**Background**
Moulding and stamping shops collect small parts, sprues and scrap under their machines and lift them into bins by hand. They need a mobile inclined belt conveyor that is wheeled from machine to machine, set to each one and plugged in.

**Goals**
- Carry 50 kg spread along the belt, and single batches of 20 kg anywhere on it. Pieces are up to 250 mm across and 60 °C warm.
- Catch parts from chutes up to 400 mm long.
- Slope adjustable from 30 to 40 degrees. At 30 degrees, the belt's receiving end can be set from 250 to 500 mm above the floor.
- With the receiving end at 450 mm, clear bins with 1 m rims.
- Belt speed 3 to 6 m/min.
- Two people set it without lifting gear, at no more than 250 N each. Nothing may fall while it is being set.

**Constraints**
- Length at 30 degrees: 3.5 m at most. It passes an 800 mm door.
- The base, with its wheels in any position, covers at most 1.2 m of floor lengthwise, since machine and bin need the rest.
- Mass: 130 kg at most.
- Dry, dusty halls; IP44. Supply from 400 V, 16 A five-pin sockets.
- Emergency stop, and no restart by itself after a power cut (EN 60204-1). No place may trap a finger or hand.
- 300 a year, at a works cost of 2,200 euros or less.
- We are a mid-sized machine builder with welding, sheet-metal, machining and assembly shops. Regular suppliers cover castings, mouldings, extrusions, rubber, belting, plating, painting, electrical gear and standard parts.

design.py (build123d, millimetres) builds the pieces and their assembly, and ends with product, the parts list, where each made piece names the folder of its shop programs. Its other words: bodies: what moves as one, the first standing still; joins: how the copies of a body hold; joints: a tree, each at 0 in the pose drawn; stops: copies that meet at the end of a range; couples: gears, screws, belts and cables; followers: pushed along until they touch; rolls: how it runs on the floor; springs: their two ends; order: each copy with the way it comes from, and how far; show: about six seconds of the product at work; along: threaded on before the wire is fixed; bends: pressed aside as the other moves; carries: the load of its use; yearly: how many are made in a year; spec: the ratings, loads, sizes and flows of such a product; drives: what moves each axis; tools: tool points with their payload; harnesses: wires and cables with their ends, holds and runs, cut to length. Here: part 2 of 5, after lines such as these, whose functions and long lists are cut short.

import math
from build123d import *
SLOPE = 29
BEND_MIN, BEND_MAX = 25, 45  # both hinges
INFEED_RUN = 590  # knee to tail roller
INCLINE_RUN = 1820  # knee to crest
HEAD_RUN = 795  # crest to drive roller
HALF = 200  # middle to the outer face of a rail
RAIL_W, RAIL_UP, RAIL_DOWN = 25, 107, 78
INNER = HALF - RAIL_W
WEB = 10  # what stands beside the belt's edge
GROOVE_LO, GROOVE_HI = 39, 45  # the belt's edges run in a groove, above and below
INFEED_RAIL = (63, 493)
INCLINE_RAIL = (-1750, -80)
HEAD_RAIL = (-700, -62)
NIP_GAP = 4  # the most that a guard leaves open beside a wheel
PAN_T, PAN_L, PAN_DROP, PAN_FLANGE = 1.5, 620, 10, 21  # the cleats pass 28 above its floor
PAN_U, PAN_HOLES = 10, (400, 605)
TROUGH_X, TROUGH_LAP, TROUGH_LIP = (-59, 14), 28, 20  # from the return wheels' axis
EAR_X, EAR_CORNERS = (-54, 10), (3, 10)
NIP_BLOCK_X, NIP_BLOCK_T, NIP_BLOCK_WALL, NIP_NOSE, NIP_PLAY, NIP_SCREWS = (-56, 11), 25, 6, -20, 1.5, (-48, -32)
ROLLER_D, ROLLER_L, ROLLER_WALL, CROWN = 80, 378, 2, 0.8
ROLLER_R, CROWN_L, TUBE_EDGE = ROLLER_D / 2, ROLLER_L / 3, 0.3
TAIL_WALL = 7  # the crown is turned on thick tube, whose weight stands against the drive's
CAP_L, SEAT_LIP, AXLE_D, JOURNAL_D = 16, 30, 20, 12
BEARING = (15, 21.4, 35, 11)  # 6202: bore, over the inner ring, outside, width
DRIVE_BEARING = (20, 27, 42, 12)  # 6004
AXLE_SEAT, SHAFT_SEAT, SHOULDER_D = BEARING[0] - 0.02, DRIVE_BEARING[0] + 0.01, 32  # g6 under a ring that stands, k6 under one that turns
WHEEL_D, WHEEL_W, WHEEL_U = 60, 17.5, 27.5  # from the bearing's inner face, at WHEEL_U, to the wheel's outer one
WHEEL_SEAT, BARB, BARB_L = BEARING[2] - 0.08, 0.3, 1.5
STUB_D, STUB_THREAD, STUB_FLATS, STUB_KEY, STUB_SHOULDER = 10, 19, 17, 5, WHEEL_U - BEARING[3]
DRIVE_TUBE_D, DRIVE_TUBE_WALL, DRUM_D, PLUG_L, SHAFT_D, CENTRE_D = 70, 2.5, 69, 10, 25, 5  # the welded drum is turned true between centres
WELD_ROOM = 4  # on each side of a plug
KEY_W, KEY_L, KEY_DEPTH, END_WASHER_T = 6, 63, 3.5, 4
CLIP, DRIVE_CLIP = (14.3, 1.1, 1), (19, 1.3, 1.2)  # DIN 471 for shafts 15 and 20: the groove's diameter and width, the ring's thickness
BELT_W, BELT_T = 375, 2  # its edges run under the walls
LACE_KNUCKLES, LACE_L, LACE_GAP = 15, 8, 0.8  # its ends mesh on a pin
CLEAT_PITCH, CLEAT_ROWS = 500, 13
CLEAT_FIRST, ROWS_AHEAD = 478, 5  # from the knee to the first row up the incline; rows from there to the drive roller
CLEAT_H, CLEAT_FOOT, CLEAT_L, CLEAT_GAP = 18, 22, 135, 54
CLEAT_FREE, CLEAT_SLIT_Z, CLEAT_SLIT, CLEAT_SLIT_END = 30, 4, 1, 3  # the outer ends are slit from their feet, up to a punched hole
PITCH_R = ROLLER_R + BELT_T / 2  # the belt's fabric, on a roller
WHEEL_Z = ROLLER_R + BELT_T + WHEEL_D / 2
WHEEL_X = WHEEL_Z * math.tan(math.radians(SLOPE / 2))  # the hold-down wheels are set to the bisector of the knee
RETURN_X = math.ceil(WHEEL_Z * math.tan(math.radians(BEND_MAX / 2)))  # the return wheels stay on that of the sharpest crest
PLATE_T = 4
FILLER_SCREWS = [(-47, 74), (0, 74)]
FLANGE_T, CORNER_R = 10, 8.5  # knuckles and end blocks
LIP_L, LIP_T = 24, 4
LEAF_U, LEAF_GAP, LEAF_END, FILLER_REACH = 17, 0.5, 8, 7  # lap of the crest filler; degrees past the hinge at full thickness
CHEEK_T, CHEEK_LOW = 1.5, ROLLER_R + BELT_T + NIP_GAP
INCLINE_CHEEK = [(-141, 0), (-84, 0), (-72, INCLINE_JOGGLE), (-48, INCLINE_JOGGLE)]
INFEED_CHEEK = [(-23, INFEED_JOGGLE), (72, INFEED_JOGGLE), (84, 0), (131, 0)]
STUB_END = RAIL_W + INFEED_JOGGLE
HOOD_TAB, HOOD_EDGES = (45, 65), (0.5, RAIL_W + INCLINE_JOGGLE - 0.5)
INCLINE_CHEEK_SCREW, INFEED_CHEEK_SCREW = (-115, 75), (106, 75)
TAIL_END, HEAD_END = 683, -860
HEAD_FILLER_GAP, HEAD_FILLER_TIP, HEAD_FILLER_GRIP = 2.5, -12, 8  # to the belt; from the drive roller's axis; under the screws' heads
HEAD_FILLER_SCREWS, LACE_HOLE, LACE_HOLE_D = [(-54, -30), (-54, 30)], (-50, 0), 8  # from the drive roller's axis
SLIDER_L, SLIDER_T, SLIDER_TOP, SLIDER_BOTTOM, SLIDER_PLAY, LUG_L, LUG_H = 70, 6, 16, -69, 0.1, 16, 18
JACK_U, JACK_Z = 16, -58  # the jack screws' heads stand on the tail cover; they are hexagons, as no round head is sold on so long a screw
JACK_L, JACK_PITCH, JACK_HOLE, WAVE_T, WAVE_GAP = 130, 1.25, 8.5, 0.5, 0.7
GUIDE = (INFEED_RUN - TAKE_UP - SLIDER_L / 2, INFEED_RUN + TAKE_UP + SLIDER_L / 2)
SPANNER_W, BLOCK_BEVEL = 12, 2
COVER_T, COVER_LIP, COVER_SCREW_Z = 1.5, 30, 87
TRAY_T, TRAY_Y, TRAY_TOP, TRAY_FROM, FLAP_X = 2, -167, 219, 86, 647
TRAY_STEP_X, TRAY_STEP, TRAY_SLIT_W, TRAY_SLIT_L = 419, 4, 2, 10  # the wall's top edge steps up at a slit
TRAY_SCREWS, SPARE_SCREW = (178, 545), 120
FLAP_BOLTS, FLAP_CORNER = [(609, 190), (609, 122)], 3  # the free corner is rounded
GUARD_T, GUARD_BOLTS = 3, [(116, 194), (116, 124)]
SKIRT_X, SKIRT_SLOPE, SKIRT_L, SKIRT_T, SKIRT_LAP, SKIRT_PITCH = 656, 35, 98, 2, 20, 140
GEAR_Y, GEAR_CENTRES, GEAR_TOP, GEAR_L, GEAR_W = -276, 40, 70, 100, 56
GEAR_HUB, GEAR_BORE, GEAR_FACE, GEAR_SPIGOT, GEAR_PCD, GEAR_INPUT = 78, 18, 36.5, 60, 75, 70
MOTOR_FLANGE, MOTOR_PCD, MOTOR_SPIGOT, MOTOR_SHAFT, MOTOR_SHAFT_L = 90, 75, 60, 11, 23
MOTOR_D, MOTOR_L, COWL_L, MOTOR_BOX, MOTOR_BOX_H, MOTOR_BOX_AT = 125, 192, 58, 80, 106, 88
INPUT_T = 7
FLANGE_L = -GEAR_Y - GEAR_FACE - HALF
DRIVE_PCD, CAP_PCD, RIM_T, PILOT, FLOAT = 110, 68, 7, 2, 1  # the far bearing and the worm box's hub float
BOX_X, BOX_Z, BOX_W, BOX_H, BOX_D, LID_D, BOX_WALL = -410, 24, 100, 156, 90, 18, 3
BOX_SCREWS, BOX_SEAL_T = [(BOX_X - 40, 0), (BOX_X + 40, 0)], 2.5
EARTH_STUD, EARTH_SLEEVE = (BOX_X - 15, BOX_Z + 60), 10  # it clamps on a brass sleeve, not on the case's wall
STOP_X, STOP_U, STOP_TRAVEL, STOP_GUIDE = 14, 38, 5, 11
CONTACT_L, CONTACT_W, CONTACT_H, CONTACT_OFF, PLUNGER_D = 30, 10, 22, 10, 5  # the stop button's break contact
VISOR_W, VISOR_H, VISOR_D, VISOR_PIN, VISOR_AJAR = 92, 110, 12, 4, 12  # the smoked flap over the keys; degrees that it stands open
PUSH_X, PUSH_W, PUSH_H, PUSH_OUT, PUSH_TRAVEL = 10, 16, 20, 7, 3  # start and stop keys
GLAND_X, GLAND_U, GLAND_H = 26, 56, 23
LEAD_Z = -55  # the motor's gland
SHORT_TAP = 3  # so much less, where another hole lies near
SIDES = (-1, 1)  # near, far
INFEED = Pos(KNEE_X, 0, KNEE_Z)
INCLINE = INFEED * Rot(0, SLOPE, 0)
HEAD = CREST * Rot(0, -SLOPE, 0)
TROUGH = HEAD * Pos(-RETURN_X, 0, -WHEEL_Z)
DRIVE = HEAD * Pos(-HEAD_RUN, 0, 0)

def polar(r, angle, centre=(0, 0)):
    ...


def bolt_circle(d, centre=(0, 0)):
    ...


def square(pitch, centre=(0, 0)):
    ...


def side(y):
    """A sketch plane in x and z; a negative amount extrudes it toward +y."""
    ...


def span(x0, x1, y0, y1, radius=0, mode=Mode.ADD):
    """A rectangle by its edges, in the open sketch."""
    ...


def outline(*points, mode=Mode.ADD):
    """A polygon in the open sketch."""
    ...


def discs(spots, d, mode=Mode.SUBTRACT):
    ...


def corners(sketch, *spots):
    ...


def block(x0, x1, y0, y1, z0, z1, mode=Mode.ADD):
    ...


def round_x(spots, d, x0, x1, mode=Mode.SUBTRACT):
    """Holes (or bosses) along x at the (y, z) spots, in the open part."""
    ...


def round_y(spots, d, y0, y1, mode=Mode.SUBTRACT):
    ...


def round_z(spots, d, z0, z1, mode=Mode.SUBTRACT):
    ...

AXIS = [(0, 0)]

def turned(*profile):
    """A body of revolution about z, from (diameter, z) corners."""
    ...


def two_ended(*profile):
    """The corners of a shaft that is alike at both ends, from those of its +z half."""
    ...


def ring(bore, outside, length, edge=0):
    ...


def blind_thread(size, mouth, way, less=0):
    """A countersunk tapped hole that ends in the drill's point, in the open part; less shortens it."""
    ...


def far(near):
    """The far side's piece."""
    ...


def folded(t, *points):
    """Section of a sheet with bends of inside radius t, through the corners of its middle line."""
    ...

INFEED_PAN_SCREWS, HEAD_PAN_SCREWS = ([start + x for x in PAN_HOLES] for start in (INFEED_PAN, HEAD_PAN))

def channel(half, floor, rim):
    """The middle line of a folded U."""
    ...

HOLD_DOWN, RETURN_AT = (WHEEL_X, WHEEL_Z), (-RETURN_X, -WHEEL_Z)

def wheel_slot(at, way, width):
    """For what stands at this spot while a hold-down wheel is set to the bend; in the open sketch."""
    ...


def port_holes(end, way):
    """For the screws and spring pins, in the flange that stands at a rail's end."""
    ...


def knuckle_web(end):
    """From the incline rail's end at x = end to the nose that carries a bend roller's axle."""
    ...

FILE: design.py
def knuckle_fittings(end):
    way = -math.copysign(1, end)
    block(end, end + way * FLANGE_T, 0, RAIL_W, -GROOVE_LO, GROOVE_LO)
    port_holes(end, way)
    round_y(AXIS, BEARING[0], 0, WEB)  # H7


KNEE_FACE, CREST_FACE = INCLINE_RAIL[1], INCLINE_RUN + INCLINE_RAIL[0]


def make_knee_knuckle_near():
    root = KNEE_FACE + FLANGE_T
    with BuildPart() as body:
        with BuildSketch(side(0)) as web:
            add(knuckle_web(KNEE_FACE))
            span(KNEE_FACE, root, 0, RAIL_UP)
            fillet(corners(web, (root, GROOVE_LO)), CORNER_R)
        extrude(amount=-WEB)
        with BuildSketch(side(0)) as wall:  # closes the side wall, with a lip toward the hold-down wheel
            span(KNEE_FACE, root, GROOVE_HI, RAIL_UP)
            span(KNEE_FACE, KNEE_FACE + LIP_L, RAIL_UP - LIP_T, RAIL_UP)
            fillet(corners(wall, (root, RAIL_UP - LIP_T)), CORNER_R)
        extrude(amount=-RAIL_W)
        knuckle_fittings(KNEE_FACE)
    return body.part


def make_knee_knuckle_far():
    return far(make_knee_knuckle_near())


def crest_wall(end, reach):
    """The side wall from a rail's end to the hinge, and on round it by reach degrees."""
    way = -math.copysign(1, end)
    with BuildSketch() as wall:
        Circle(RAIL_UP)
        Circle(GROOVE_HI, mode=Mode.SUBTRACT)
        outline((0, 0), (0, 2 * RAIL_UP), polar(2 * RAIL_UP, 90 - way * reach), mode=Mode.INTERSECT)
        span(0, end, GROOVE_HI, RAIL_UP)
    return wall.sketch


def make_crest_knuckle_near():
    reach = BEND_MIN - FILLER_REACH - 1
    with BuildPart() as body:
        with BuildSketch(side(0)) as web:
            add(knuckle_web(CREST_FACE))
            add(crest_wall(CREST_FACE, reach))
            outline((0, 0), (CREST_FACE, 0), (CREST_FACE, RAIL_UP), polar(RAIL_UP, 90 + reach))
            fillet(corners(web, polar(GROOVE_LO, 90 + reach)), CORNER_R)
        extrude(amount=-WEB)
        with BuildSketch(side(0)):  # the wall over the belt's edge
            add(web.sketch_local)
            Circle(GROOVE_HI, mode=Mode.SUBTRACT)
            span(0, CREST_FACE, -GROOVE_HI, GROOVE_HI, mode=Mode.SUBTRACT)
        extrude(amount=LEAF_GAP - LEAF_U)
        block(LEAF_END, CREST_FACE, 0, RAIL_W, GROOVE_HI, RAIL_UP)
        knuckle_fittings(CREST_FACE)
    return body.part


def make_crest_knuckle_far():
    return far(make_crest_knuckle_near())


def make_crest_filler_near():
    """Its leaf laps the knuckle, so that the wall stays shut as the head swings."""
    with BuildPart() as filler:
        extrude(side(0) * crest_wall(HEAD_RAIL[1], FILLER_REACH), amount=-LEAF_U)
        extrude(side(LEAF_U) * crest_wall(HEAD_RAIL[1], SLOPE), amount=LEAF_U - RAIL_W)
        for x, z in FILLER_SCREWS:
            blind_thread(6, (x, 0, z), (0, 1, 0))
    return filler.part


def make_crest_filler_far():
    return far(make_crest_filler_near())


def joggled(face, line):
    """A cheek, from its outline in x and z and its middle line in x and y."""
    overlong = [(line[0][0] - 1, line[0][1]), *line[1:-1], (line[-1][0] + 1, line[-1][1])]
    with BuildPart() as cheek:
        extrude(folded(CHEEK_T, *overlong), amount=2 * RAIL_UP, both=True)
        extrude(side(0) * face, amount=RAIL_W, both=True, mode=Mode.INTERSECT)
    return cheek.part


def incline_cheek_face(end=INCLINE_CHEEK[-1][0]):
    x, z = INCLINE_CHEEK_SCREW
    with BuildSketch() as face:
        span(INCLINE_CHEEK[0][0], end, CHEEK_LOW - z, z - CHEEK_LOW, 2)
        with Locations((x, 0)):
            SlotCenterToCenter(14, 6.6, mode=Mode.SUBTRACT)
    return face.sketch


def make_incline_cheek():
    """With the infeed cheek it hides the hold-down wheel from the goods. Its screw is on z = 0."""
    return joggled(incline_cheek_face(), INCLINE_CHEEK)


def infeed_cheek_face(stretch=0):
    """Its lower edge keeps NIP_GAP off the belt, round the wheel and up the steepest incline. stretch: what the joggle takes."""
    top, seam, r = RAIL_UP - 2, RAIL_UP + 2, WHEEL_Z - CHEEK_LOW
    tip, end, heel = INFEED_CHEEK[0][0], INFEED_CHEEK[-1][0] + stretch, WHEEL_X - r * math.tan(math.radians(BEND_MAX / 2))
    with BuildSketch() as face:
        outline((end, CHEEK_LOW), (end, top), (HOOD_TAB[1] + 4, top), (HOOD_TAB[1], seam), (HOOD_TAB[0], seam), (17, 120), (4, 120),
                (tip, CHEEK_LOW + (heel - tip) * math.tan(math.radians(BEND_MAX))), (heel, CHEEK_LOW))
        fillet([v for v in face.vertices() if abs(v.X - heel) > 0.1], 2)
        fillet(corners(face, (heel, CHEEK_LOW)), r)
        discs([HOLD_DOWN], 5.5)
        wheel_slot((INFEED_CHEEK_SCREW[0] + stretch, INFEED_CHEEK_SCREW[1]), -1, 6.6)
    return face.sketch


def make_infeed_cheek_near():
    return joggled(infeed_cheek_face(), INFEED_CHEEK)


def make_infeed_cheek_far():
    return far(make_infeed_cheek_near())


HOOD_Z = RAIL_UP + CHEEK_T / 2 + 0.2
HOOD_LINE = [(HOOD_TAB[1], HOOD_Z), (30, HOOD_Z), (17, 112), (11, 107.5)]


def make_wheel_hood_near():
    """Its tab is welded to the infeed cheek. It slips under the knuckle's lip as the knee bends."""
    with BuildPart() as hood:
        extrude(side(HOOD_EDGES[0]) * folded(CHEEK_T, *HOOD_LINE), amount=HOOD_EDGES[1] - HOOD_EDGES[0], dir=(0, 1, 0))
        block(*HOOD_TAB, RAIL_W / 2, STUB_END, HOOD_Z - CHEEK_T / 2, HOOD_Z + CHEEK_T / 2)
    return hood.part


def make_wheel_hood_far():
    return far(make_wheel_hood_near())


# ---------------------------------------------------------------- rollers and wheels

CAP_D = ROLLER_D - 2 * ROLLER_WALL + 0.5  # the tube's ends are bored true
SEAT_Z = ROLLER_L / 2 - BEARING[3]
AXLE_SHOULDER = [(AXLE_D, SEAT_Z - 0.3), (AXLE_D - 0.6, SEAT_Z), (AXLE_SEAT, SEAT_Z)]


def roller_tube(crown, wall):
    end, bore = ROLLER_L / 2, ROLLER_D - 2 * wall
    outside = [(ROLLER_D, end - CROWN_L)] if crown else []
    outside += [(ROLLER_D - crown, end - TUBE_EDGE), (ROLLER_D - crown - 2 * TUBE_EDGE, end)]
    inside = [(bore, end - CAP_L), (CAP_D, end - CAP_L), (CAP_D, end - TUBE_EDGE), (CAP_D + 2 * TUBE_EDGE, end)]
    return turned(*two_ended(*outside), *two_ended(*inside)[::-1])


def make_bend_tube():
    return roller_tube(0, ROLLER_WALL)


def make_tail_tube():
    return roller_tube(CROWN, TAIL_WALL)


def bearing_seat(seat, length):
    """Corners of a bore that takes a 6202 from z = 0, against a shoulder."""
    return [(SEAT_LIP + 1, length), (SEAT_LIP, length - 0.5), (SEAT_LIP, BEARING[3]), (seat, BEARING[3]), (seat, 0.5), (seat + 1, 0)]


def make_roller_cap():
    """Housing seat 6202; pressed into the tube."""
    d = CAP_D + 0.06
    return turned((d - 0.6, 0), (d, 0.3), (d, CAP_L - 1.5), (d - 1, CAP_L), *bearing_seat(BEARING[2] - 0.02, CAP_L))  # N7


def make_bend_axle():
    """Carries a bend roller and is the hinge's pin. Shaft seat 6202."""
    end = HALF + PLATE_T + 0.2
    with BuildPart() as axle:
        add(turned(*two_ended(*AXLE_SHOULDER, (AXLE_SEAT, HALF - 0.7), (AXLE_SEAT - 1, HALF - 0.2),
                              (JOURNAL_D, HALF - 0.2), (JOURNAL_D, end - 0.3), (JOURNAL_D - 0.6, end), (0, end))))
        for s in SIDES:
            blind_thread(8, (0, 0, s * end), (0, 0, -s))
    return axle.part


def make_tail_axle():
    end = HALF - WEB + SLIDER_T - 0.5
    with BuildPart() as axle:
        add(turned(*two_ended(*AXLE_SHOULDER, (AXLE_SEAT, end - 0.5), (AXLE_SEAT - 1, end), (0, end))))
        for s in SIDES:
            for x in SIDES:  # flats, for the sliders
                block(x * JOURNAL_D / 2, x * AXLE_D, -AXLE_D, AXLE_D, s * (HALF - WEB), s * end, Mode.SUBTRACT)
    return axle.part


def make_belt_wheel():
    """Holds the belt's edge down at the knee, and carries the return run under the crest. Its bearing snaps in behind a barb."""
    mouth = BEARING[2] - 2 * BARB
    return turned((WHEEL_D - 1, -BARB_L), (WHEEL_D, 0.5 - BARB_L), (WHEEL_D, WHEEL_W - 1), (WHEEL_D - 2, WHEEL_W), *bearing_seat(WHEEL_SEAT, WHEEL_W)[:4],
                  (WHEEL_SEAT, BARB), (mouth, 0), (mouth, 1 - BARB_L), (mouth + 1, -BARB_L))


def clip_groove(z):
    """Corners of a groove for a DIN 471 ring that bears on a face at z."""
    groove, width, _ = CLIP
    return [(AXLE_SEAT, z), (groove, z), (groove, z + width), (AXLE_SEAT, z + width)]


def stub(*foot):
    """A wheel's axle, turned from hexagon bar; it stands on a hinge plate at z = 0."""
    with BuildPart() as axle:
        add(turned(*foot, (AXLE_SEAT, 0), *clip_groove(WHEEL_U), (AXLE_SEAT, STUB_END - 0.5), (AXLE_SEAT - 1, STUB_END), (0, STUB_END)))
        hexagon(STUB_FLATS, 0, STUB_SHOULDER)
    return axle.part


def make_wheel_stub():
    """A key in its threaded end holds it from outside while the nut is tightened."""
    with BuildPart() as axle:
        add(stub((0, -STUB_THREAD), (STUB_D - 2.4, -STUB_THREAD), (STUB_D, 1.2 - STUB_THREAD), (STUB_D, 0)))
        blind_thread(5, (0, 0, STUB_END), (0, 0, -1))
        with Locations((0, 0, -STUB_THREAD)):
            add(turned((0, 0), (STUB_KEY, 0), (STUB_KEY, STUB_KEY + 2), (0, 1.3 * STUB_KEY + 2)), mode=Mode.SUBTRACT)
        hexagon(STUB_KEY + 0.1, -STUB_THREAD, STUB_KEY - STUB_THREAD, Mode.SUBTRACT)
    return axle.part


def make_return_stub():
    """No axle crosses the cleats' way: each return wheel has its own"""
    with BuildPart() as axle:
        add(stub((0, 0)))
        blind_thread(5, (0, 0, STUB_END), (0, 0, -1), SHORT_TAP)
        blind_thread(6, (0, 0, 0), (0, 0, 1), SHORT_TAP)
    return axle.part


TROUGH_FLOOR, GUARD_TOP = -WHEEL_D / 2 - 3, WHEEL_D / 2 - NIP_GAP  # the cleats' tips pass 25 or more from floor and lap
TROUGH_MID, TROUGH_HALF, LAP_MID = TROUGH_FLOOR - COVER_T / 2, HALF - STUB_END - 3 * COVER_T, WHEEL_Z - RAIL_DOWN - PAN_DROP + COVER_T / 2
TROUGH_LINE = [(TROUGH_X[0] - TROUGH_LAP, LAP_MID), (TROUGH_X[0], LAP_MID), (TROUGH_X[0], TROUGH_MID), (TROUGH_X[1], TROUGH_MID), (TROUGH_X[1], TROUGH_MID - TROUGH_LIP)]
EAR_LINE = channel(HALF - STUB_END - COVER_T / 2, TROUGH_MID, GUARD_TOP)
NIP_BLOCK_Y = (WHEEL_W - BARB_L) / 2 - NIP_BLOCK_T  # its wheel runs in the middle
BLOCK_SCREWS, LAP_SCREW, CLINCH_HOLE = [(x, NIP_BLOCK_Y + NIP_BLOCK_T / 2) for x in NIP_SCREWS], (HEAD_PAN_SCREWS[-1] + RETURN_X, 0), 8.7


def make_return_guard():
    """A trough that hangs on the return stubs and laps the pan. Its ears cover the outer wheels' nips, and it carries the middle wheel"""
    with BuildPart() as guard:
        extrude(Plane.YZ.offset(EAR_X[0]) * folded(COVER_T, *EAR_LINE), amount=EAR_X[1] - EAR_X[0], dir=(1, 0, 0))
        for end, radius in zip((0, -1), EAR_CORNERS):
            fillet(guard.edges().filter_by(Axis.Y).group_by(Axis.Z)[-1].group_by(Axis.X)[end], radius)
        extrude(side(0) * folded(COVER_T, *TROUGH_LINE), amount=TROUGH_HALF, both=True)
        round_y(AXIS, 5.5, -HALF, HALF)
        round_z(BLOCK_SCREWS, 6.6, TROUGH_FLOOR - COVER_T, TROUGH_FLOOR)
        round_z([LAP_SCREW], CLINCH_HOLE, LAP_MID - COVER_T, LAP_MID + COVER_T)
    return guard.part


def make_nip_block():
    """Carries the middle return wheel between the cleats; its nose fills the wheel's nip. Shaft seat 6202"""
    front, back = NIP_BLOCK_X
    with BuildPart() as body:
        with BuildSketch(side(0)) as flat:
            span(front, back, TROUGH_FLOOR, GUARD_TOP)
            for x, radius in zip(NIP_BLOCK_X, EAR_CORNERS):
                fillet(corners(flat, (x, GUARD_TOP)), radius)
        extrude(amount=-NIP_BLOCK_T)
        with BuildSketch(side(NIP_BLOCK_WALL)):
            Circle(WHEEL_D / 2 + NIP_PLAY)
            span(NIP_NOSE, back, 0, WHEEL_D)
        extrude(amount=-NIP_BLOCK_T, mode=Mode.SUBTRACT)
        round_y(AXIS, AXLE_D, 0, NIP_BLOCK_T - BEARING[3], Mode.ADD)
        round_y(AXIS, AXLE_SEAT, 0, NIP_BLOCK_T, Mode.ADD)
        blind_thread(6, (0, NIP_BLOCK_T, 0), (0, -1, 0))
        for x in NIP_SCREWS:
            blind_thread(6, (x, NIP_BLOCK_T / 2, TROUGH_FLOOR), (0, 0, 1))
    return body.part


def make_drive_tube():
    with BuildPart() as tube:
        Cylinder(DRUM_D / 2, ROLLER_L)
        Hole(DRIVE_TUBE_D / 2 - DRIVE_TUBE_WALL)
    return tube.part


def make_drive_plug():
    return ring(SHAFT_D + 0.1, DRIVE_TUBE_D - 2 * DRIVE_TUBE_WALL - 0.2, PLUG_L, 0.5)


def make_grip_sleeve():
    with BuildPart() as sleeve:
        Cylinder(ROLLER_R, ROLLER_L)
        Hole(DRUM_D / 2 + 0.02)
    return sleeve.part


DRIVE_SEAT = HALF - PILOT  # inner faces of the drive bearings
DRIVE_FACE = DRIVE_SEAT + DRIVE_BEARING[3]  # and their outer ones
SHAFT_END, SHAFT_STEP, SHAFT_TIP = GEAR_Y - GEAR_HUB / 2 - FLOAT, GEAR_Y + GEAR_HUB / 2 + FLOAT, DRIVE_FACE + 1
PLUG_FACE = ROLLER_L / 2 - WELD_ROOM
SHAFT_ROOT = PLUG_FACE - PLUG_L - WELD_ROOM  # each plug has a short shaft of its own, and the drum is empty
SHAFT_STUB, SHAFT_NECK = GEAR_BORE - 0.03, DRIVE_BEARING[0] - 0.1
DRIVEN_END = [(SHAFT_STUB - 2, SHAFT_END), (SHAFT_STUB, SHAFT_END + 1), (SHAFT_STUB, SHAFT_STEP), (SHAFT_NECK, SHAFT_STEP + 1), (SHAFT_NECK, -DRIVE_FACE),
              (SHAFT_SEAT, 0.5 - DRIVE_FACE), (SHAFT_SEAT, -DRIVE_SEAT), (SHAFT_D - 0.6, -DRIVE_SEAT), (SHAFT_D, 0.3 - DRIVE_SEAT)]
FREE_END = [(SHAFT_D, DRIVE_SEAT - 0.3), (SHAFT_D - 0.6, DRIVE_SEAT), (SHAFT_SEAT, DRIVE_SEAT), (SHAFT_SEAT, DRIVE_FACE), (SHAFT_SEAT - 1, SHAFT_TIP)]
SHAFT_GROOVE = [(DRIVE_CLIP[0], -DRIVE_FACE), (DRIVE_CLIP[0], -DRIVE_FACE - DRIVE_CLIP[1]), (SHAFT_D, -DRIVE_FACE - DRIVE_CLIP[1]), (SHAFT_D, -DRIVE_FACE)]


def make_drive_shaft():
    """Shaft seat 6004; keyed shaft 18 for the worm box. Only the near bearing locates it, between a shoulder and a circlip."""
    with BuildPart() as shaft:
        add(turned((0, SHAFT_END), *DRIVEN_END, (SHAFT_D, -SHAFT_ROOT - 0.5), (SHAFT_D - 1, -SHAFT_ROOT), (0, -SHAFT_ROOT)))
        add(turned(*SHAFT_GROOVE), mode=Mode.SUBTRACT)
        blind_thread(6, (0, 0, SHAFT_END), (0, 0, 1))
        with BuildSketch(Plane.YZ.offset(GEAR_BORE / 2 - KEY_DEPTH)):
            with Locations((0, GEAR_Y)):
                SlotOverall(KEY_L, KEY_W, rotation=90)
        extrude(amount=KEY_W, mode=Mode.SUBTRACT)
    return shaft.part


def make_drive_stub():
    """The drive roller's far end. Shaft seat 6004."""
    return turned((0, SHAFT_ROOT), (SHAFT_D - 1, SHAFT_ROOT), (SHAFT_D, SHAFT_ROOT + 0.5), *FREE_END, (CENTRE_D, SHAFT_TIP), (0, SHAFT_TIP - CENTRE_D / 2))


def make_shaft_washer():
    """Seats on the drive shaft's end, clear of the worm box's hollow shaft."""
    return turned((6.6, 0), (SHAFT_D, 0), (SHAFT_D, END_WASHER_T - 1), (SHAFT_D - 2, END_WASHER_T), (6.6, END_WASHER_T))


# ---------------------------------------------------------------- belt


def spot(frame, x=0, y=0, z=0):
    return list((frame * Pos(x, y, z)).position)


def return_run():
    """The frame of the run from the return wheels down to the knee roller, which leans a little in its groove, and where it begins."""
    x, _, z = spot(INCLINE.inverse() * TROUGH)
    reach = math.hypot(x, z)
    return INCLINE * Rot(0, math.degrees(math.asin(WHEEL_Z / reach) - math.atan2(-z, -x)), 0), -math.sqrt(reach ** 2 - WHEEL_Z ** 2)


def belt_path(lift):
    """The line at lift above the belt's inner face, as straights (frame, x from, x to, z), in the way that it runs."""
    z = ROLLER_R + lift
    return [(INFEED, INFEED_RUN, WHEEL_X, z), (INCLINE, -WHEEL_X, -INCLINE_RUN, z), (HEAD, 0, -HEAD_RUN, z),
            (HEAD, -HEAD_RUN, -RETURN_X, -z), (*return_run(), 0, -z), (INFEED, 0, INFEED_RUN, -z)]


def belt_face(lift):
    runs = [[tuple(spot(INFEED.inverse() * frame, x, 0, z)[::2]) for x in (start, end)] for frame, start, end, z in belt_path(lift)]
    with BuildSketch() as face:
        with BuildLine():
            for run, following in zip(runs, runs[1:] + runs[:1]):
                straight = Line(*run)
                TangentArc(run[1], following[0], tangent=straight % 1)
        make_face()
    return face.sketch


def make_belt():
    """Its lace stands in front of the drive roller, where it is opened."""
    pitch = BELT_W / LACE_KNUCKLES
    with BuildPart() as belt:
        with BuildSketch(side(0)):
            add(belt_face(BELT_T))
            add(belt_face(0), mode=Mode.SUBTRACT)
        extrude(amount=BELT_W / 2, both=True)
        with BuildSketch(Plane(spot(INFEED.inverse() * DRIVE, -ROLLER_R - BELT_T, -BELT_W / 2), x_dir=(0, 1, 0), z_dir=(1, 0, 0))):
            with Locations(*[((k + 0.5) * pitch, SIDES[k % 2] * LACE_L / 2) for k in range(LACE_KNUCKLES)]):
                Rectangle(pitch + LACE_GAP, LACE_GAP)
            with Locations(*[(k * pitch, 0) for k in range(1, LACE_KNUCKLES)]):
                Rectangle(LACE_GAP, LACE_L)
        extrude(amount=LACE_GAP, mode=Mode.SUBTRACT)
    return belt.part


def cleat_rows():
    """Each row's place, which travels toward its -x, and the straight belt behind and ahead of it. The lace lies in the one longer gap, at the head."""
    bend, wheel = math.radians(SLOPE), (WHEEL_D + BELT_T) / 2
    arcs = [bend * wheel, bend * PITCH_R, math.pi * PITCH_R] * 2
    runs, length = [], 0
    for (frame, start, end, z), arc in zip(belt_path(BELT_T), arcs):
        runs.append((length, frame, start, end, z))
        length += abs(end - start) + arc
    rows = []
    for k in range(ROWS_AHEAD - CLEAT_ROWS, ROWS_AHEAD):
        along = (runs[1][0] + CLEAT_FIRST - WHEEL_X + k * CLEAT_PITCH) % length
        begin, frame, start, end, z = [run for run in runs if run[0] <= along][-1]
        x = start - math.copysign(along - begin, z)
        rows.append((frame * Pos(x, 0, z) * Rot(0, 0 if z > 0 else 180, 0), abs(x - start), abs(end - x)))
    return rows


def make_cleat_row():
    """Two bars, which the belt's maker welds on at high frequency; the middle return wheel runs between them.
    Their free outer ends fold back under about 25 N, so that nothing is wedged against a cheek; what is welded on passes it at 34."""
    with BuildPart() as row:
        with BuildSketch(side(-CLEAT_GAP / 2)) as section:
            half = [(CLEAT_FOOT / 2, 0), (CLEAT_FOOT / 2, 1.5), (3.5, 3), (2.5, CLEAT_H)]
            outline(*half, *[(-x, z) for x, z in half[::-1]])
            fillet(corners(section, (3.5, 3), (-3.5, 3)), 3)
            fillet(section.vertices().group_by(Axis.Y)[-1], 1.5)
        extrude(amount=CLEAT_L)
        with BuildSketch(Plane.YZ):
            end = -CLEAT_GAP / 2 - CLEAT_L
            span(end, end + CLEAT_FREE, CLEAT_SLIT_Z - CLEAT_SLIT / 2, CLEAT_SLIT_Z + CLEAT_SLIT / 2)
            discs([(end + CLEAT_FREE, CLEAT_SLIT_Z)], CLEAT_SLIT_END, Mode.ADD)
        extrude(amount=CLEAT_FOOT, both=True, mode=Mode.SUBTRACT)
        mirror(about=Plane.XZ)
    return row.part

# ---------------------------------------------------------------- tail

COVER_SCREWS, JACK_SCREWS = ([(s * (HALF - JACK_U), z) for s in SIDES] for z in (COVER_SCREW_Z, JACK_Z))
GUIDE_FLOOR, GUIDE_EDGES = WEB - SLIDER_T - SLIDER_PLAY, (SLIDER_BOTTOM - SLIDER_PLAY, SLIDER_TOP + SLIDER_PLAY)
ROOM_END = GUIDE[1] + SPANNER_W - 1


def belt_grooves(x0, x1):
    for s in SIDES:
        block(x0, x1, WEB, RAIL_W, s * GROOVE_LO, s * GROOVE_HI, Mode.SUBTRACT)


def tail_block():
    start = INFEED_RAIL[1]
    with BuildPart() as body:
        block(start, TAIL_END, 0, RAIL_W, -RAIL_DOWN, RAIL_UP)
        chamfer(body.edges().filter_by(Axis.Z).group_by(Axis.X)[-1].sort_by(Axis.Y)[0], BLOCK_BEVEL)  # clears the cover's bends
        with BuildSketch(side(WEB)) as room:  # for roller and jack screw, open below
            span(start + FLANGE_T, ROOM_END, -GROOVE_HI, GROOVE_HI)
            span(GUIDE[0], ROOM_END, 0, -2 * RAIL_DOWN)
            fillet(corners(room, (ROOM_END, GROOVE_HI)), CORNER_R)
        extrude(amount=-RAIL_W, mode=Mode.SUBTRACT)
        with BuildSketch(side(GUIDE_FLOOR)):  # the slider's guide, and room for the jack screw's nut and a spanner
            span(*GUIDE, *GUIDE_EDGES, CORNER_R)
            with Locations((ROOM_END - SPANNER_W / 2, -RAIL_DOWN)):
                SlotCenterToCenter(2 * (RAIL_DOWN - GROOVE_LO), SPANNER_W, rotation=90)
        extrude(amount=-RAIL_W, mode=Mode.SUBTRACT)
        round_x([(JACK_U, JACK_Z)], JACK_HOLE, ROOM_END, TAIL_END)
        belt_grooves(start, start + FLANGE_T)
        port_holes(start, 1)
        blind_thread(6, (TAIL_END, JACK_U, COVER_SCREW_Z), (-1, 0, 0))
        blind_thread(6, (INFEED_PAN_SCREWS[-1], PAN_U, -RAIL_DOWN), (0, 0, 1), SHORT_TAP)
    return body.part


def make_tail_block_near():
    with BuildPart() as body:
        add(tail_block())
        blind_thread(5, (TRAY_SCREWS[1], RAIL_W / 2, RAIL_UP), (0, 0, -1))
    return body.part


def make_tail_block_far():
    return far(tail_block())


def make_take_up_slider():
    with BuildPart() as slider:
        with BuildSketch(side(0)):
            span(-SLIDER_L / 2, SLIDER_L / 2, SLIDER_BOTTOM, SLIDER_TOP, CORNER_R + 0.5)
            RectangleRounded(JOURNAL_D + SLIDER_PLAY, BEARING[0] + SLIDER_PLAY, 3, mode=Mode.SUBTRACT)
        extrude(amount=SLIDER_T)
        block(-LUG_L / 2, LUG_L / 2, 0, LUG_H, SLIDER_BOTTOM, 2 * JACK_Z - SLIDER_BOTTOM)
        round_x([(JACK_U - WEB, JACK_Z)], 8, -LUG_L / 2, LUG_L / 2)  # M8
    return slider.part


COVER_LINE, COVER_LOW = channel(HALF + COVER_T / 2 + 0.3, TAIL_END + COVER_T / 2, TAIL_END - COVER_LIP), -RAIL_DOWN - 4
FLAP_MID, TAB_Y, TAB_LOW, RELIEF = FLAP_X + COVER_T / 2, TRAY_Y + TRAY_T + COVER_T / 2, RAIL_UP + 6, 3 * COVER_T
FLAP_LINE = [(TAIL_END + COVER_T, RAIL_UP + COVER_T / 2), (FLAP_MID, RAIL_UP + COVER_T / 2), (FLAP_MID, TRAY_TOP)]
TAB_LINE = [(FLAP_BOLTS[0][0] - 12, TAB_Y), (FLAP_MID, TAB_Y), (FLAP_MID, HALF)]
TRAY_LINE = [(-HALF, RAIL_UP + TRAY_T / 2), (TRAY_Y + TRAY_T / 2, RAIL_UP + TRAY_T / 2), (TRAY_Y + TRAY_T / 2, TRAY_TOP + TRAY_STEP)]


def make_tail_cover():
    with BuildPart() as cover:
        section = folded(COVER_T, *[(x, y) for y, x in COVER_LINE])
        extrude(Plane.XY.offset(COVER_LOW) * section, amount=RAIL_UP - COVER_LOW, dir=(0, 0, 1))
        round_x(COVER_SCREWS, 6.6, TAIL_END, TAIL_END + COVER_T)
        round_x(JACK_SCREWS, 9, TAIL_END, TAIL_END + COVER_T)
    return cover.part


def make_tail_flap():
    """The tray's back wall: its foot is welded to the cover's top edge, its tab is bolted to the tray wall."""
    with BuildPart() as flap:
        extrude(side(TAB_Y + RELIEF) * folded(COVER_T, *FLAP_LINE), amount=HALF - TAB_Y - RELIEF, dir=(0, 1, 0))
        block(FLAP_MID + RELIEF, TAIL_END + COVER_T, -HALF, 0, RAIL_UP, RAIL_UP + COVER_T)
        extrude(Plane.XY.offset(TAB_LOW) * folded(COVER_T, *TAB_LINE), amount=TRAY_TOP - TAB_LOW, dir=(0, 0, 1))
        fillet(flap.edges().filter_by(Axis.X).group_by(Axis.Z)[-1].sort_by(Axis.Y)[-1], FLAP_CORNER)
        round_y(FLAP_BOLTS, 6.6, -HALF, 0)
    return flap.part


SKIRT_HALF, HOLDER_Z = INNER - 1, RAIL_UP - COVER_T / 2
SKIRT_SCREWS = [(0, k * SKIRT_PITCH) for k in (-1, 0, 1)]
SKIRT_AT = polar(SKIRT_LAP + 2, 180 + SKIRT_SLOPE, (SKIRT_X, HOLDER_Z))  # the row of screws
HOLDER_LINE = [polar(SKIRT_LAP / 2, 180 + SKIRT_SLOPE, SKIRT_AT), (SKIRT_X, HOLDER_Z), (TAIL_END - 3, HOLDER_Z)]
SKIRT_SEAT = Pos(SKIRT_AT[0], 0, SKIRT_AT[1]) * Rot(0, -SKIRT_SLOPE, 0) * Pos(0, 0, COVER_T / 2)


def make_skirt_holder():
    """Welded under the flap's foot"""
    with BuildPart() as holder:
        extrude(side(0) * folded(COVER_T, *HOLDER_LINE), amount=SKIRT_HALF, both=True)
        with Locations(SKIRT_SEAT):
            round_z(SKIRT_SCREWS, 6.6, -2 * COVER_T, COVER_T)
    return holder.part


def skirt_sheet(length, t):
    with BuildPart() as sheet:
        with BuildSketch():
            span(SKIRT_LAP / 2 - length, SKIRT_LAP / 2, -SKIRT_HALF, SKIRT_HALF, 2)
            discs(SKIRT_SCREWS, 6.6)
        extrude(amount=t)
    return sheet.part


def make_tail_skirt():
    """Keeps the goods from falling behind the tail roller; each cleat lifts its edge"""
    return skirt_sheet(SKIRT_L, SKIRT_T)


def make_skirt_strip():
    return skirt_sheet(SKIRT_LAP, COVER_T)


def tray_step():
    """What is cut from the wall's top edge."""
    with BuildSketch() as step:
        span(TRAY_STEP_X, FLAP_X, TRAY_TOP, TRAY_TOP + TRAY_STEP)
        with Locations((TRAY_STEP_X, TRAY_TOP)):
            SlotOverall(2 * TRAY_SLIT_L, TRAY_SLIT_W, rotation=90)
    return step.sketch


def make_tray_wall():
    with BuildPart() as wall:
        extrude(Plane.YZ.offset(TRAY_FROM) * folded(TRAY_T, *TRAY_LINE), amount=FLAP_X - TRAY_FROM, dir=(1, 0, 0))
        extrude(side(0) * tray_step(), amount=HALF, dir=(0, -1, 0), mode=Mode.SUBTRACT)
        round_y(FLAP_BOLTS + GUARD_BOLTS, 6.6, -HALF, 0)
        round_z([(x, RAIL_W / 2 - HALF) for x in TRAY_SCREWS], 5.5, RAIL_UP, RAIL_UP + TRAY_T)
    return wall.part


def make_clear_guard():
    low, over_hood = RAIL_UP + 6, RAIL_UP + 23
    with BuildPart() as guard:
        with BuildSketch(side(TRAY_Y)) as flat:
            outline((160, low), (156, 250), (TRAY_FROM, 250), (TRAY_FROM, 286), (-152, 277), (-152, 215), (-17, over_hood), (35, over_hood), (65, low))
            fillet(flat.vertices(), 3)
            discs(GUARD_BOLTS, 6.6)
        extrude(amount=GUARD_T)
    return guard.part


# ---------------------------------------------------------------- head


def at_drive(*spots):
    return [(x - HEAD_RUN, z) for x, z in spots]


def head_block(pcd, pilot):
    start, axis = HEAD_RAIL[0], (-HEAD_RUN, 0)
    with BuildPart() as body:
        with BuildSketch(side(0)) as flat:
            outline((start, -RAIL_DOWN), (start, RAIL_UP), (10 - HEAD_RUN, RAIL_UP), (HEAD_END, 55), (HEAD_END, -50), (10 - HEAD_RUN, -RAIL_DOWN))
            fillet([v for v in flat.vertices() if v.X < start], 8)
        extrude(amount=-RAIL_W)
        block(HEAD_END, start - FLANGE_T, WEB, RAIL_W, -GROOVE_HI, GROOVE_HI, Mode.SUBTRACT)  # for the roller
        belt_grooves(start - FLANGE_T, start)
        port_holes(start, -1)
        round_y([axis], SHOULDER_D, 0, WEB)
        round_y([axis], DRIVE_BEARING[2], 0, pilot)  # the bearing centres its housing
        round_y(bolt_circle(pcd, axis), 6, 0, WEB)
        round_y(at_drive(*HEAD_FILLER_SCREWS), 5, 0, WEB)  # M5
    return body.part


def make_head_block_near():
    return head_block(DRIVE_PCD, PILOT)


def make_head_block_far():
    with BuildPart() as body:
        add(head_block(CAP_PCD, PILOT + FLOAT))
        round_y(at_drive(LACE_HOLE), LACE_HOLE_D, 0, WEB)  # the pin of the slack belt's lace is drawn out here
    return far(body.part)


HEAD_FILLER_T = RAIL_W - WEB


def make_head_filler():
    """Shuts a head block's recess round the belt's edge, so that it has no nip. With both off, the belt's ends run straight into the grooves"""
    with BuildPart() as filler:
        with BuildSketch():
            span(HEAD_END + HEAD_RUN, HEAD_FILLER_TIP, 0.2 - GROOVE_HI, GROOVE_HI - 0.2, 1)
            Circle(ROLLER_R + BELT_T + HEAD_FILLER_GAP, mode=Mode.SUBTRACT)
            discs(HEAD_FILLER_SCREWS, 5.5)
        extrude(amount=HEAD_FILLER_T)
        round_z(HEAD_FILLER_SCREWS, 10, HEAD_FILLER_GRIP, HEAD_FILLER_T)
    return filler.part


GEAR_GRIP, RECESS = 16, 3  # under the heads of the worm box's screws; for its spigot
FLANGE_DS, BEARING_CAP_DS = (DRIVE_PCD + 15, GEAR_PCD + 15), (CAP_PCD + 15, DRIVE_BEARING[2] + 8)  # rim, hub
CAP_FLOOR = DRIVE_BEARING[3] - PILOT + FLOAT + 2


def housing_rim(rim, depth):
    """Corners of a housing seat 6004, and of the rim round it."""
    seat = DRIVE_BEARING[2]
    return [(SHOULDER_D, depth), (seat, depth), (seat, 0.5), (seat + 1, 0), (rim - 1, 0), (rim, 0.5), (rim, RIM_T - 0.5), (rim - 1, RIM_T)]


def make_drive_flange():
    """Housing seat 6004, and the face and spigot of worm box 040."""
    (rim, hub), recess, depth = FLANGE_DS, GEAR_SPIGOT + 0.05, DRIVE_BEARING[3] - PILOT
    with BuildPart() as flange:
        add(turned(*housing_rim(rim, depth), (hub, RIM_T), (hub, FLANGE_L - 0.5), (hub - 1, FLANGE_L),
                   (recess + 1, FLANGE_L), (recess, FLANGE_L - 0.5), (recess, FLANGE_L - RECESS), (SHOULDER_D, FLANGE_L - RECESS)))
        round_z(bolt_circle(DRIVE_PCD) + bolt_circle(GEAR_PCD), 6.6, 0, FLANGE_L)
        round_z(bolt_circle(GEAR_PCD), 11, 0, FLANGE_L - GEAR_GRIP)
    return flange.part


def make_bearing_cap():
    """Housing seat 6004; shuts in the shaft's far end."""
    (rim, hub), high = BEARING_CAP_DS, CAP_FLOOR + 3
    with BuildPart() as cap:
        add(turned(*housing_rim(rim, CAP_FLOOR - 2), (hub, RIM_T), (hub, high - 1), (hub - 2, high), (0, high), (0, CAP_FLOOR), (SHOULDER_D, CAP_FLOOR)))
        round_z(bolt_circle(CAP_PCD), 6.6, 0, RIM_T)
    return cap.part


# ---------------------------------------------------------------- bought units


def make_gearbox_case():
    worm, side_holes = [(0, GEAR_CENTRES)], bolt_circle(GEAR_PCD)
    with BuildPart() as case:
        with BuildSketch(side(0)):  # round about the wheel, square about the worm
            Circle(GEAR_L / 2)
            span(4 - GEAR_L / 2, GEAR_L / 2 - 10, 0, GEAR_TOP, 5)
        extrude(amount=GEAR_W / 2, both=True)
        chamfer(case.edges().filter_by(Axis.Y, reverse=True), 3)
        round_x(worm, 42, -GEAR_L / 2, 0, Mode.ADD)  # end cap
        round_y(AXIS, GEAR_PCD + 11, -GEAR_FACE, GEAR_FACE, Mode.ADD)
        round_y(AXIS, GEAR_SPIGOT, -GEAR_HUB / 2, GEAR_HUB / 2, Mode.ADD)
        round_x(worm, 44, 0, GEAR_INPUT, Mode.ADD)
        for y, z in bolt_circle(MOTOR_PCD, worm[0]):  # room for the motor's bolts
            block(41, GEAR_INPUT, y - math.copysign(6, y), 2 * y, z - 6, z + 6, Mode.SUBTRACT)
        round_x(worm, MOTOR_FLANGE, GEAR_INPUT - INPUT_T, GEAR_INPUT, Mode.ADD)
        round_x(worm, MOTOR_SPIGOT, GEAR_INPUT - 3, GEAR_INPUT)
        round_x(bolt_circle(MOTOR_PCD, worm[0]), 5.5, GEAR_INPUT - INPUT_T, GEAR_INPUT)
        round_x(worm, 21.2, -44, GEAR_INPUT)
        round_x(worm, 35.2, GEAR_INPUT - 20.2, GEAR_INPUT - 9.8)
        round_y(AXIS, 30.2, -GEAR_HUB / 2, GEAR_HUB / 2)
        round_y(AXIS, 62, -10.2, 10.2)
        for s in SIDES:
            round_y(side_holes, 6, s * GEAR_FACE, s * (GEAR_FACE - 11))
            round_y(AXIS, 47, s * GEAR_HUB / 2, s * (GEAR_FACE - 1))  # the lip seal lies sunk
    return case.part


def make_oil_plug():
    with BuildPart() as plug:
        add(turned((0, 0), (15, 0), (15, 4), (13, 5), (0, 5)))
        hexagon(5, 1, 5, Mode.SUBTRACT)
    return plug.part


def make_gearbox_wheel():
    with BuildPart() as wheel:
        round_y(AXIS, 30, -GEAR_HUB / 2, GEAR_HUB / 2, Mode.ADD)
        round_y(AXIS, 58, -10, 10, Mode.ADD)
        round_y(AXIS, GEAR_BORE, -GEAR_HUB / 2, GEAR_HUB / 2)
        block(0, GEAR_BORE / 2 + 2.8, -GEAR_HUB / 2, GEAR_HUB / 2, -KEY_W / 2, KEY_W / 2, Mode.SUBTRACT)
    return wheel.part


def make_gearbox_worm():
    with BuildPart() as worm:
        round_x(AXIS, 21, -GEAR_INPUT - 43.8, -4, Mode.ADD)
        round_x(AXIS, 35, -20, -10, Mode.ADD)  # its input bearing
        round_x(AXIS, MOTOR_SHAFT, -MOTOR_SHAFT_L - 1, 0)
        block(-MOTOR_SHAFT_L - 1, 0, -2, 2, 0, MOTOR_SHAFT / 2 + 1.8, Mode.SUBTRACT)
    return worm.part


MOTOR_GLAND = (MOTOR_BOX_AT + MOTOR_BOX / 2, 12, 24 - MOTOR_BOX_H)
MOTOR_RIM, MOTOR_DECK = 8 - MOTOR_BOX_H, -56
COWL_T, COWL_SCREW_X, COWL_TAP = 1.5, MOTOR_L - COWL_L + 5, 9
TERMINAL_SCREWS = square(MOTOR_BOX - 12, (MOTOR_BOX_AT, 0))
STUD_X, STUD_Z, STUDS = MOTOR_BOX_AT - 22, MOTOR_DECK - 14, {"PE": -24, "U1": -8, "V1": 8, "W1": 24}


def make_motor_case():
    """IEC 63 B14: the flange's face on x = 0, the terminal box below."""
    back, half = MOTOR_L - COWL_L, MOTOR_BOX / 2
    with BuildPart() as case:
        with BuildSketch(Plane.YZ.offset(30)):
            Circle(MOTOR_D / 2 - 13)
            with PolarLocations(MOTOR_D / 2 - 10, 28):
                Rectangle(12, 2.5)
        extrude(amount=back - 30)
        round_x(AXIS, MOTOR_D - 20, 18, 32, Mode.ADD)  # end shields
        round_x(AXIS, MOTOR_D - 20, back, back + 10, Mode.ADD)
        round_x([polar(MOTOR_D / 2 - 8.5, 90 * k) for k in range(4)], 14, back, back + 10, Mode.ADD)  # the cowl sits on four lugs
        round_x(bolt_circle(MOTOR_D - 18), 12, 18, 34, Mode.ADD)
        round_x(AXIS, 68, 0, 18, Mode.ADD)
        round_x(AXIS, MOTOR_FLANGE, 0, 11, Mode.ADD)
        round_x(AXIS, MOTOR_SPIGOT, -2.5, 0, Mode.ADD)
        with BuildSketch(Plane.XY.offset(MOTOR_RIM)):  # terminal box
            span(MOTOR_BOX_AT - half, MOTOR_BOX_AT + half, -half, half, 4)
        extrude(amount=-MOTOR_RIM - 30)
        with BuildSketch(Plane.XY.offset(MOTOR_RIM)):
            span(MOTOR_BOX_AT - half + 3, MOTOR_BOX_AT + half - 7, 3 - half, half - 3)
            discs(TERMINAL_SCREWS, 11)
        extrude(amount=MOTOR_DECK - MOTOR_RIM, mode=Mode.SUBTRACT)
        round_z(TERMINAL_SCREWS, 4, MOTOR_RIM, MOTOR_RIM + 14)
        round_z([(STUD_X, STUDS["PE"])], 10, STUD_Z, MOTOR_DECK, Mode.ADD)  # earth boss and stud
        round_z([(STUD_X, STUDS["PE"])], 4, STUD_Z - 8, STUD_Z, Mode.ADD)
        round_x(bolt_circle(MOTOR_PCD), 5, 0, 11)
        for s in SIDES:
            round_y([(COWL_SCREW_X, 0)], 4, s * MOTOR_D / 2, s * (MOTOR_D / 2 - COWL_T - COWL_TAP))
        round_x([MOTOR_GLAND[1:]], 16, MOTOR_GLAND[0] - 7, MOTOR_GLAND[0])
        round_x(AXIS, MOTOR_SHAFT + 0.2, -MOTOR_L, MOTOR_L)
    return case.part


def make_terminal_board():
    """Linked in star for 400 V."""
    with BuildPart() as board:
        block(STUD_X - 8, STUD_X + 24, STUDS["U1"] - 8, STUDS["W1"] + 6, STUD_Z, MOTOR_DECK)
        round_z([(STUD_X, y) for name, y in STUDS.items() if name != "PE"], 4, STUD_Z - 8, STUD_Z, Mode.ADD)
    return board.part


def make_terminal_lid():
    with BuildPart() as lid:
        with BuildSketch(Plane.XY.offset(MOTOR_RIM)):
            with Locations((MOTOR_BOX_AT, 0)):
                RectangleRounded(MOTOR_BOX + 2, MOTOR_BOX + 2, 5)
        extrude(amount=-MOTOR_RIM - MOTOR_BOX_H)
        fillet(lid.edges().group_by(Axis.Z)[0], 2)
        round_z(TERMINAL_SCREWS, 4.5, -MOTOR_BOX_H, MOTOR_RIM)
    return lid.part


def make_motor_cowl():
    front, r = MOTOR_L - COWL_L, MOTOR_D / 2
    with BuildPart() as cowl:
        with BuildSketch(Plane.XY):
            for wall, mode in ((0, Mode.ADD), (COWL_T, Mode.SUBTRACT)):
                with BuildSketch(mode=mode) as section:
                    outline((front, 0), (front, r - wall), (MOTOR_L - 18, r - wall), (MOTOR_L - wall, r - 13 - wall), (MOTOR_L - wall, 0))
                    fillet(corners(section, (MOTOR_L - 18, r)), 25)
        revolve(axis=Axis.X)
        with BuildSketch(Plane.YZ.offset(MOTOR_L)):  # air grille
            with Locations(*[Rot(0, 0, 30) * place for place in GridLocations(12, 12, 7, 7).local_locations if place.position.length < 41]):
                Rectangle(9, 9)
        extrude(amount=-2, mode=Mode.SUBTRACT)
        round_y([(COWL_SCREW_X, 0)], 4.5, -MOTOR_D, MOTOR_D)
    return cowl.part


def make_motor_shaft():
    fan = MOTOR_L - 32
    with BuildPart() as shaft:
        round_x(AXIS, MOTOR_SHAFT, -MOTOR_SHAFT_L, fan, Mode.ADD)
        block(2 - MOTOR_SHAFT_L, -5, -2, 2, 0, MOTOR_SHAFT / 2 + 1.5)  # key
        with BuildSketch(Plane.YZ.offset(fan)):
            Circle(14)
            with PolarLocations(31, 7):
                Rectangle(40, 2.5)
        extrude(amount=11, both=True)
    return shaft.part


LID_SCREWS = [(x * (BOX_W / 2 - 8), z * (BOX_H / 2 - 8)) for x in SIDES for z in SIDES]
DIN_FACE, DIN_Z = -BOX_WALL - 7.5, 3  # 35 mm rail
BREAKER_W, BREAKER_H, POLES, POLE_Y = 45, 76, (-14, 0, 14), DIN_FACE - 30
TERMINAL_W, TERMINAL_H, TERMINAL_Y, TWIN_Y = 6.2, 42, DIN_FACE - 24, DIN_FACE - 12
COIL_W, COIL_Y, SPARE_Y = 9, DIN_FACE - 4, CONTACT_OFF - STOP_U  # the release and its clamps; the second clamp of each pole
COIL_X = (BREAKER_W + COIL_W) / 2
EARTH_X, NEUTRAL_X = -(BREAKER_W + TERMINAL_W) / 2, COIL_X + (COIL_W + TERMINAL_W) / 2  # earth on the motor's side, neutral on the supply's
NOSE_H, KEY_DECK = 45, VISOR_D - BOX_D - LID_D  # the breaker's nose stands in a window of the lid, under the flap
VISOR_AXIS = (KEY_DECK - VISOR_D / 2, (VISOR_H - VISOR_D) / 2)


def make_switch_case():
    """Enclosure of the motor protection switch: its back on y = 0."""
    with BuildPart() as case:
        with BuildSketch(side(0)):
            RectangleRounded(BOX_W, BOX_H, 5)
        extrude(amount=BOX_D)
        with BuildSketch(side(-BOX_WALL)):
            RectangleRounded(BOX_W - 2 * BOX_WALL, BOX_H - 2 * BOX_WALL, 2)
            with Locations(*LID_SCREWS):
                Rectangle(11, 11, mode=Mode.SUBTRACT)
        extrude(amount=BOX_D, mode=Mode.SUBTRACT)
        block(-30, 39, -BOX_WALL, DIN_FACE, DIN_Z - 17.5, DIN_Z + 17.5)
        round_y(LID_SCREWS, 4, -BOX_D, 14 - BOX_D)
        round_y([(x - BOX_X, z - BOX_Z) for x, z in BOX_SCREWS], 5.5, -BOX_WALL, 0)
        round_y([(EARTH_STUD[0] - BOX_X, EARTH_STUD[1] - BOX_Z)], EARTH_SLEEVE + 0.2, -BOX_WALL, 0)
        round_z([(GLAND_X, -GLAND_U)], 16, -BOX_H / 2, BOX_WALL - BOX_H / 2)
        round_x([(-GLAND_U, LEAD_Z)], 16, -BOX_W / 2, BOX_WALL - BOX_W / 2)
        round_z([(STOP_X, -STOP_U)], 32, BOX_H / 2 - STOP_GUIDE, BOX_H / 2 + 4, Mode.ADD)  # the stop button's guide
        round_z([(STOP_X, -STOP_U)], 22.2, BOX_H / 2 - 4, BOX_H / 2 + 4)
        round_z([(STOP_X, -STOP_U)], 26.2, BOX_H / 2 - 4 - STOP_TRAVEL, BOX_H / 2 - 1)
        round_z([(STOP_X, CONTACT_OFF - STOP_U)], PLUNGER_D + 0.2, BOX_H / 2 - STOP_GUIDE, BOX_H / 2 - 4)
    return case.part


def make_switch_lid():
    with BuildPart() as lid:
        with BuildSketch(side(-BOX_D)):
            RectangleRounded(BOX_W, BOX_H, 5)
        extrude(amount=LID_D)
        fillet(lid.edges().group_by(Axis.Y)[0], 3)
        chamfer(lid.edges().group_by(Axis.Y)[-1], 1)
        with BuildSketch(side(-BOX_D)):
            RectangleRounded(BOX_W - 2 * BOX_WALL, BOX_H - 2 * BOX_WALL, 2)
            with Locations(*LID_SCREWS):
                Rectangle(11, 11, mode=Mode.SUBTRACT)
        extrude(amount=LID_D - VISOR_D - BOX_WALL, mode=Mode.SUBTRACT)
        with BuildSketch(side(KEY_DECK)):
            Rectangle(VISOR_W + 0.4, VISOR_H + 0.4)
        extrude(amount=VISOR_D, mode=Mode.SUBTRACT)
        with BuildSketch(side(KEY_DECK)):
            Rectangle(BREAKER_W + 0.4, NOSE_H + 0.4)
        extrude(amount=-BOX_WALL, mode=Mode.SUBTRACT)
        round_x([VISOR_AXIS], VISOR_PIN, -BOX_W / 2, BOX_W / 2)
        round_y(LID_SCREWS, 4.5, -BOX_D, -BOX_D - LID_D)
        round_y(LID_SCREWS, 8.5, -BOX_D - 10, -BOX_D - LID_D)
    return lid.part


def make_switch_flap():
    """Smoked; it shuts over the start and stop keys. Its hinge is the x axis."""
    r, low = VISOR_D / 2, VISOR_D / 2 - VISOR_H
    with BuildPart() as flap:
        with BuildSketch(Plane.YZ) as section:
            Circle(r)
            span(-r, r, low, 0)
            fillet(corners(section, (-r, low)), 2)
        extrude(amount=VISOR_W / 2, both=True)
        block(2 - VISOR_W / 2, VISOR_W / 2 - 2, 2 - r, r, low + 2, -r, Mode.SUBTRACT)
        block(-15, 15, -r - 3, -r, low + 3, low + 6)  # finger grip
        round_x(AXIS, VISOR_PIN, 1 - BOX_W / 2, BOX_W / 2 - 1, Mode.ADD)
    return flap.part


def make_breaker():
    """Three poles, thermal and magnetic: supply above, motor below."""
    with BuildPart() as breaker:
        block(-BREAKER_W / 2, BREAKER_W / 2, DIN_FACE, DIN_FACE - 44, -BREAKER_H / 2, BREAKER_H / 2)
        block(-BREAKER_W / 2, BREAKER_W / 2, DIN_FACE, KEY_DECK, -DIN_Z - NOSE_H / 2, NOSE_H / 2 - DIN_Z)
        with BuildSketch(side(KEY_DECK)):
            with Locations(*[(s * PUSH_X, -DIN_Z) for s in SIDES]):
                RectangleRounded(PUSH_W + 0.2, PUSH_H + 0.2, 2)
        extrude(amount=-PUSH_OUT - PUSH_TRAVEL, mode=Mode.SUBTRACT)
        for s in SIDES:
            round_z([(x, y) for x in POLES for y in (POLE_Y, SPARE_Y)], 6, s * BREAKER_H / 2, s * (BREAKER_H / 2 - 10))
            round_y([(x, s * (BREAKER_H / 2 - 7)) for x in POLES], 7, DIN_FACE - 44, DIN_FACE - 38)
    return breaker.part


def make_undervoltage_release():
    """Clipped to the breaker's side: without voltage its coil trips the breaker, and keeps it from closing."""
    with BuildPart() as release:
        block(-COIL_W / 2, COIL_W / 2, DIN_FACE, DIN_FACE - 44, -BREAKER_H / 2, BREAKER_H / 2)
        for s in SIDES:
            round_z([(0, COIL_Y)], 4, s * BREAKER_H / 2, s * (BREAKER_H / 2 - 10))
    return release.part
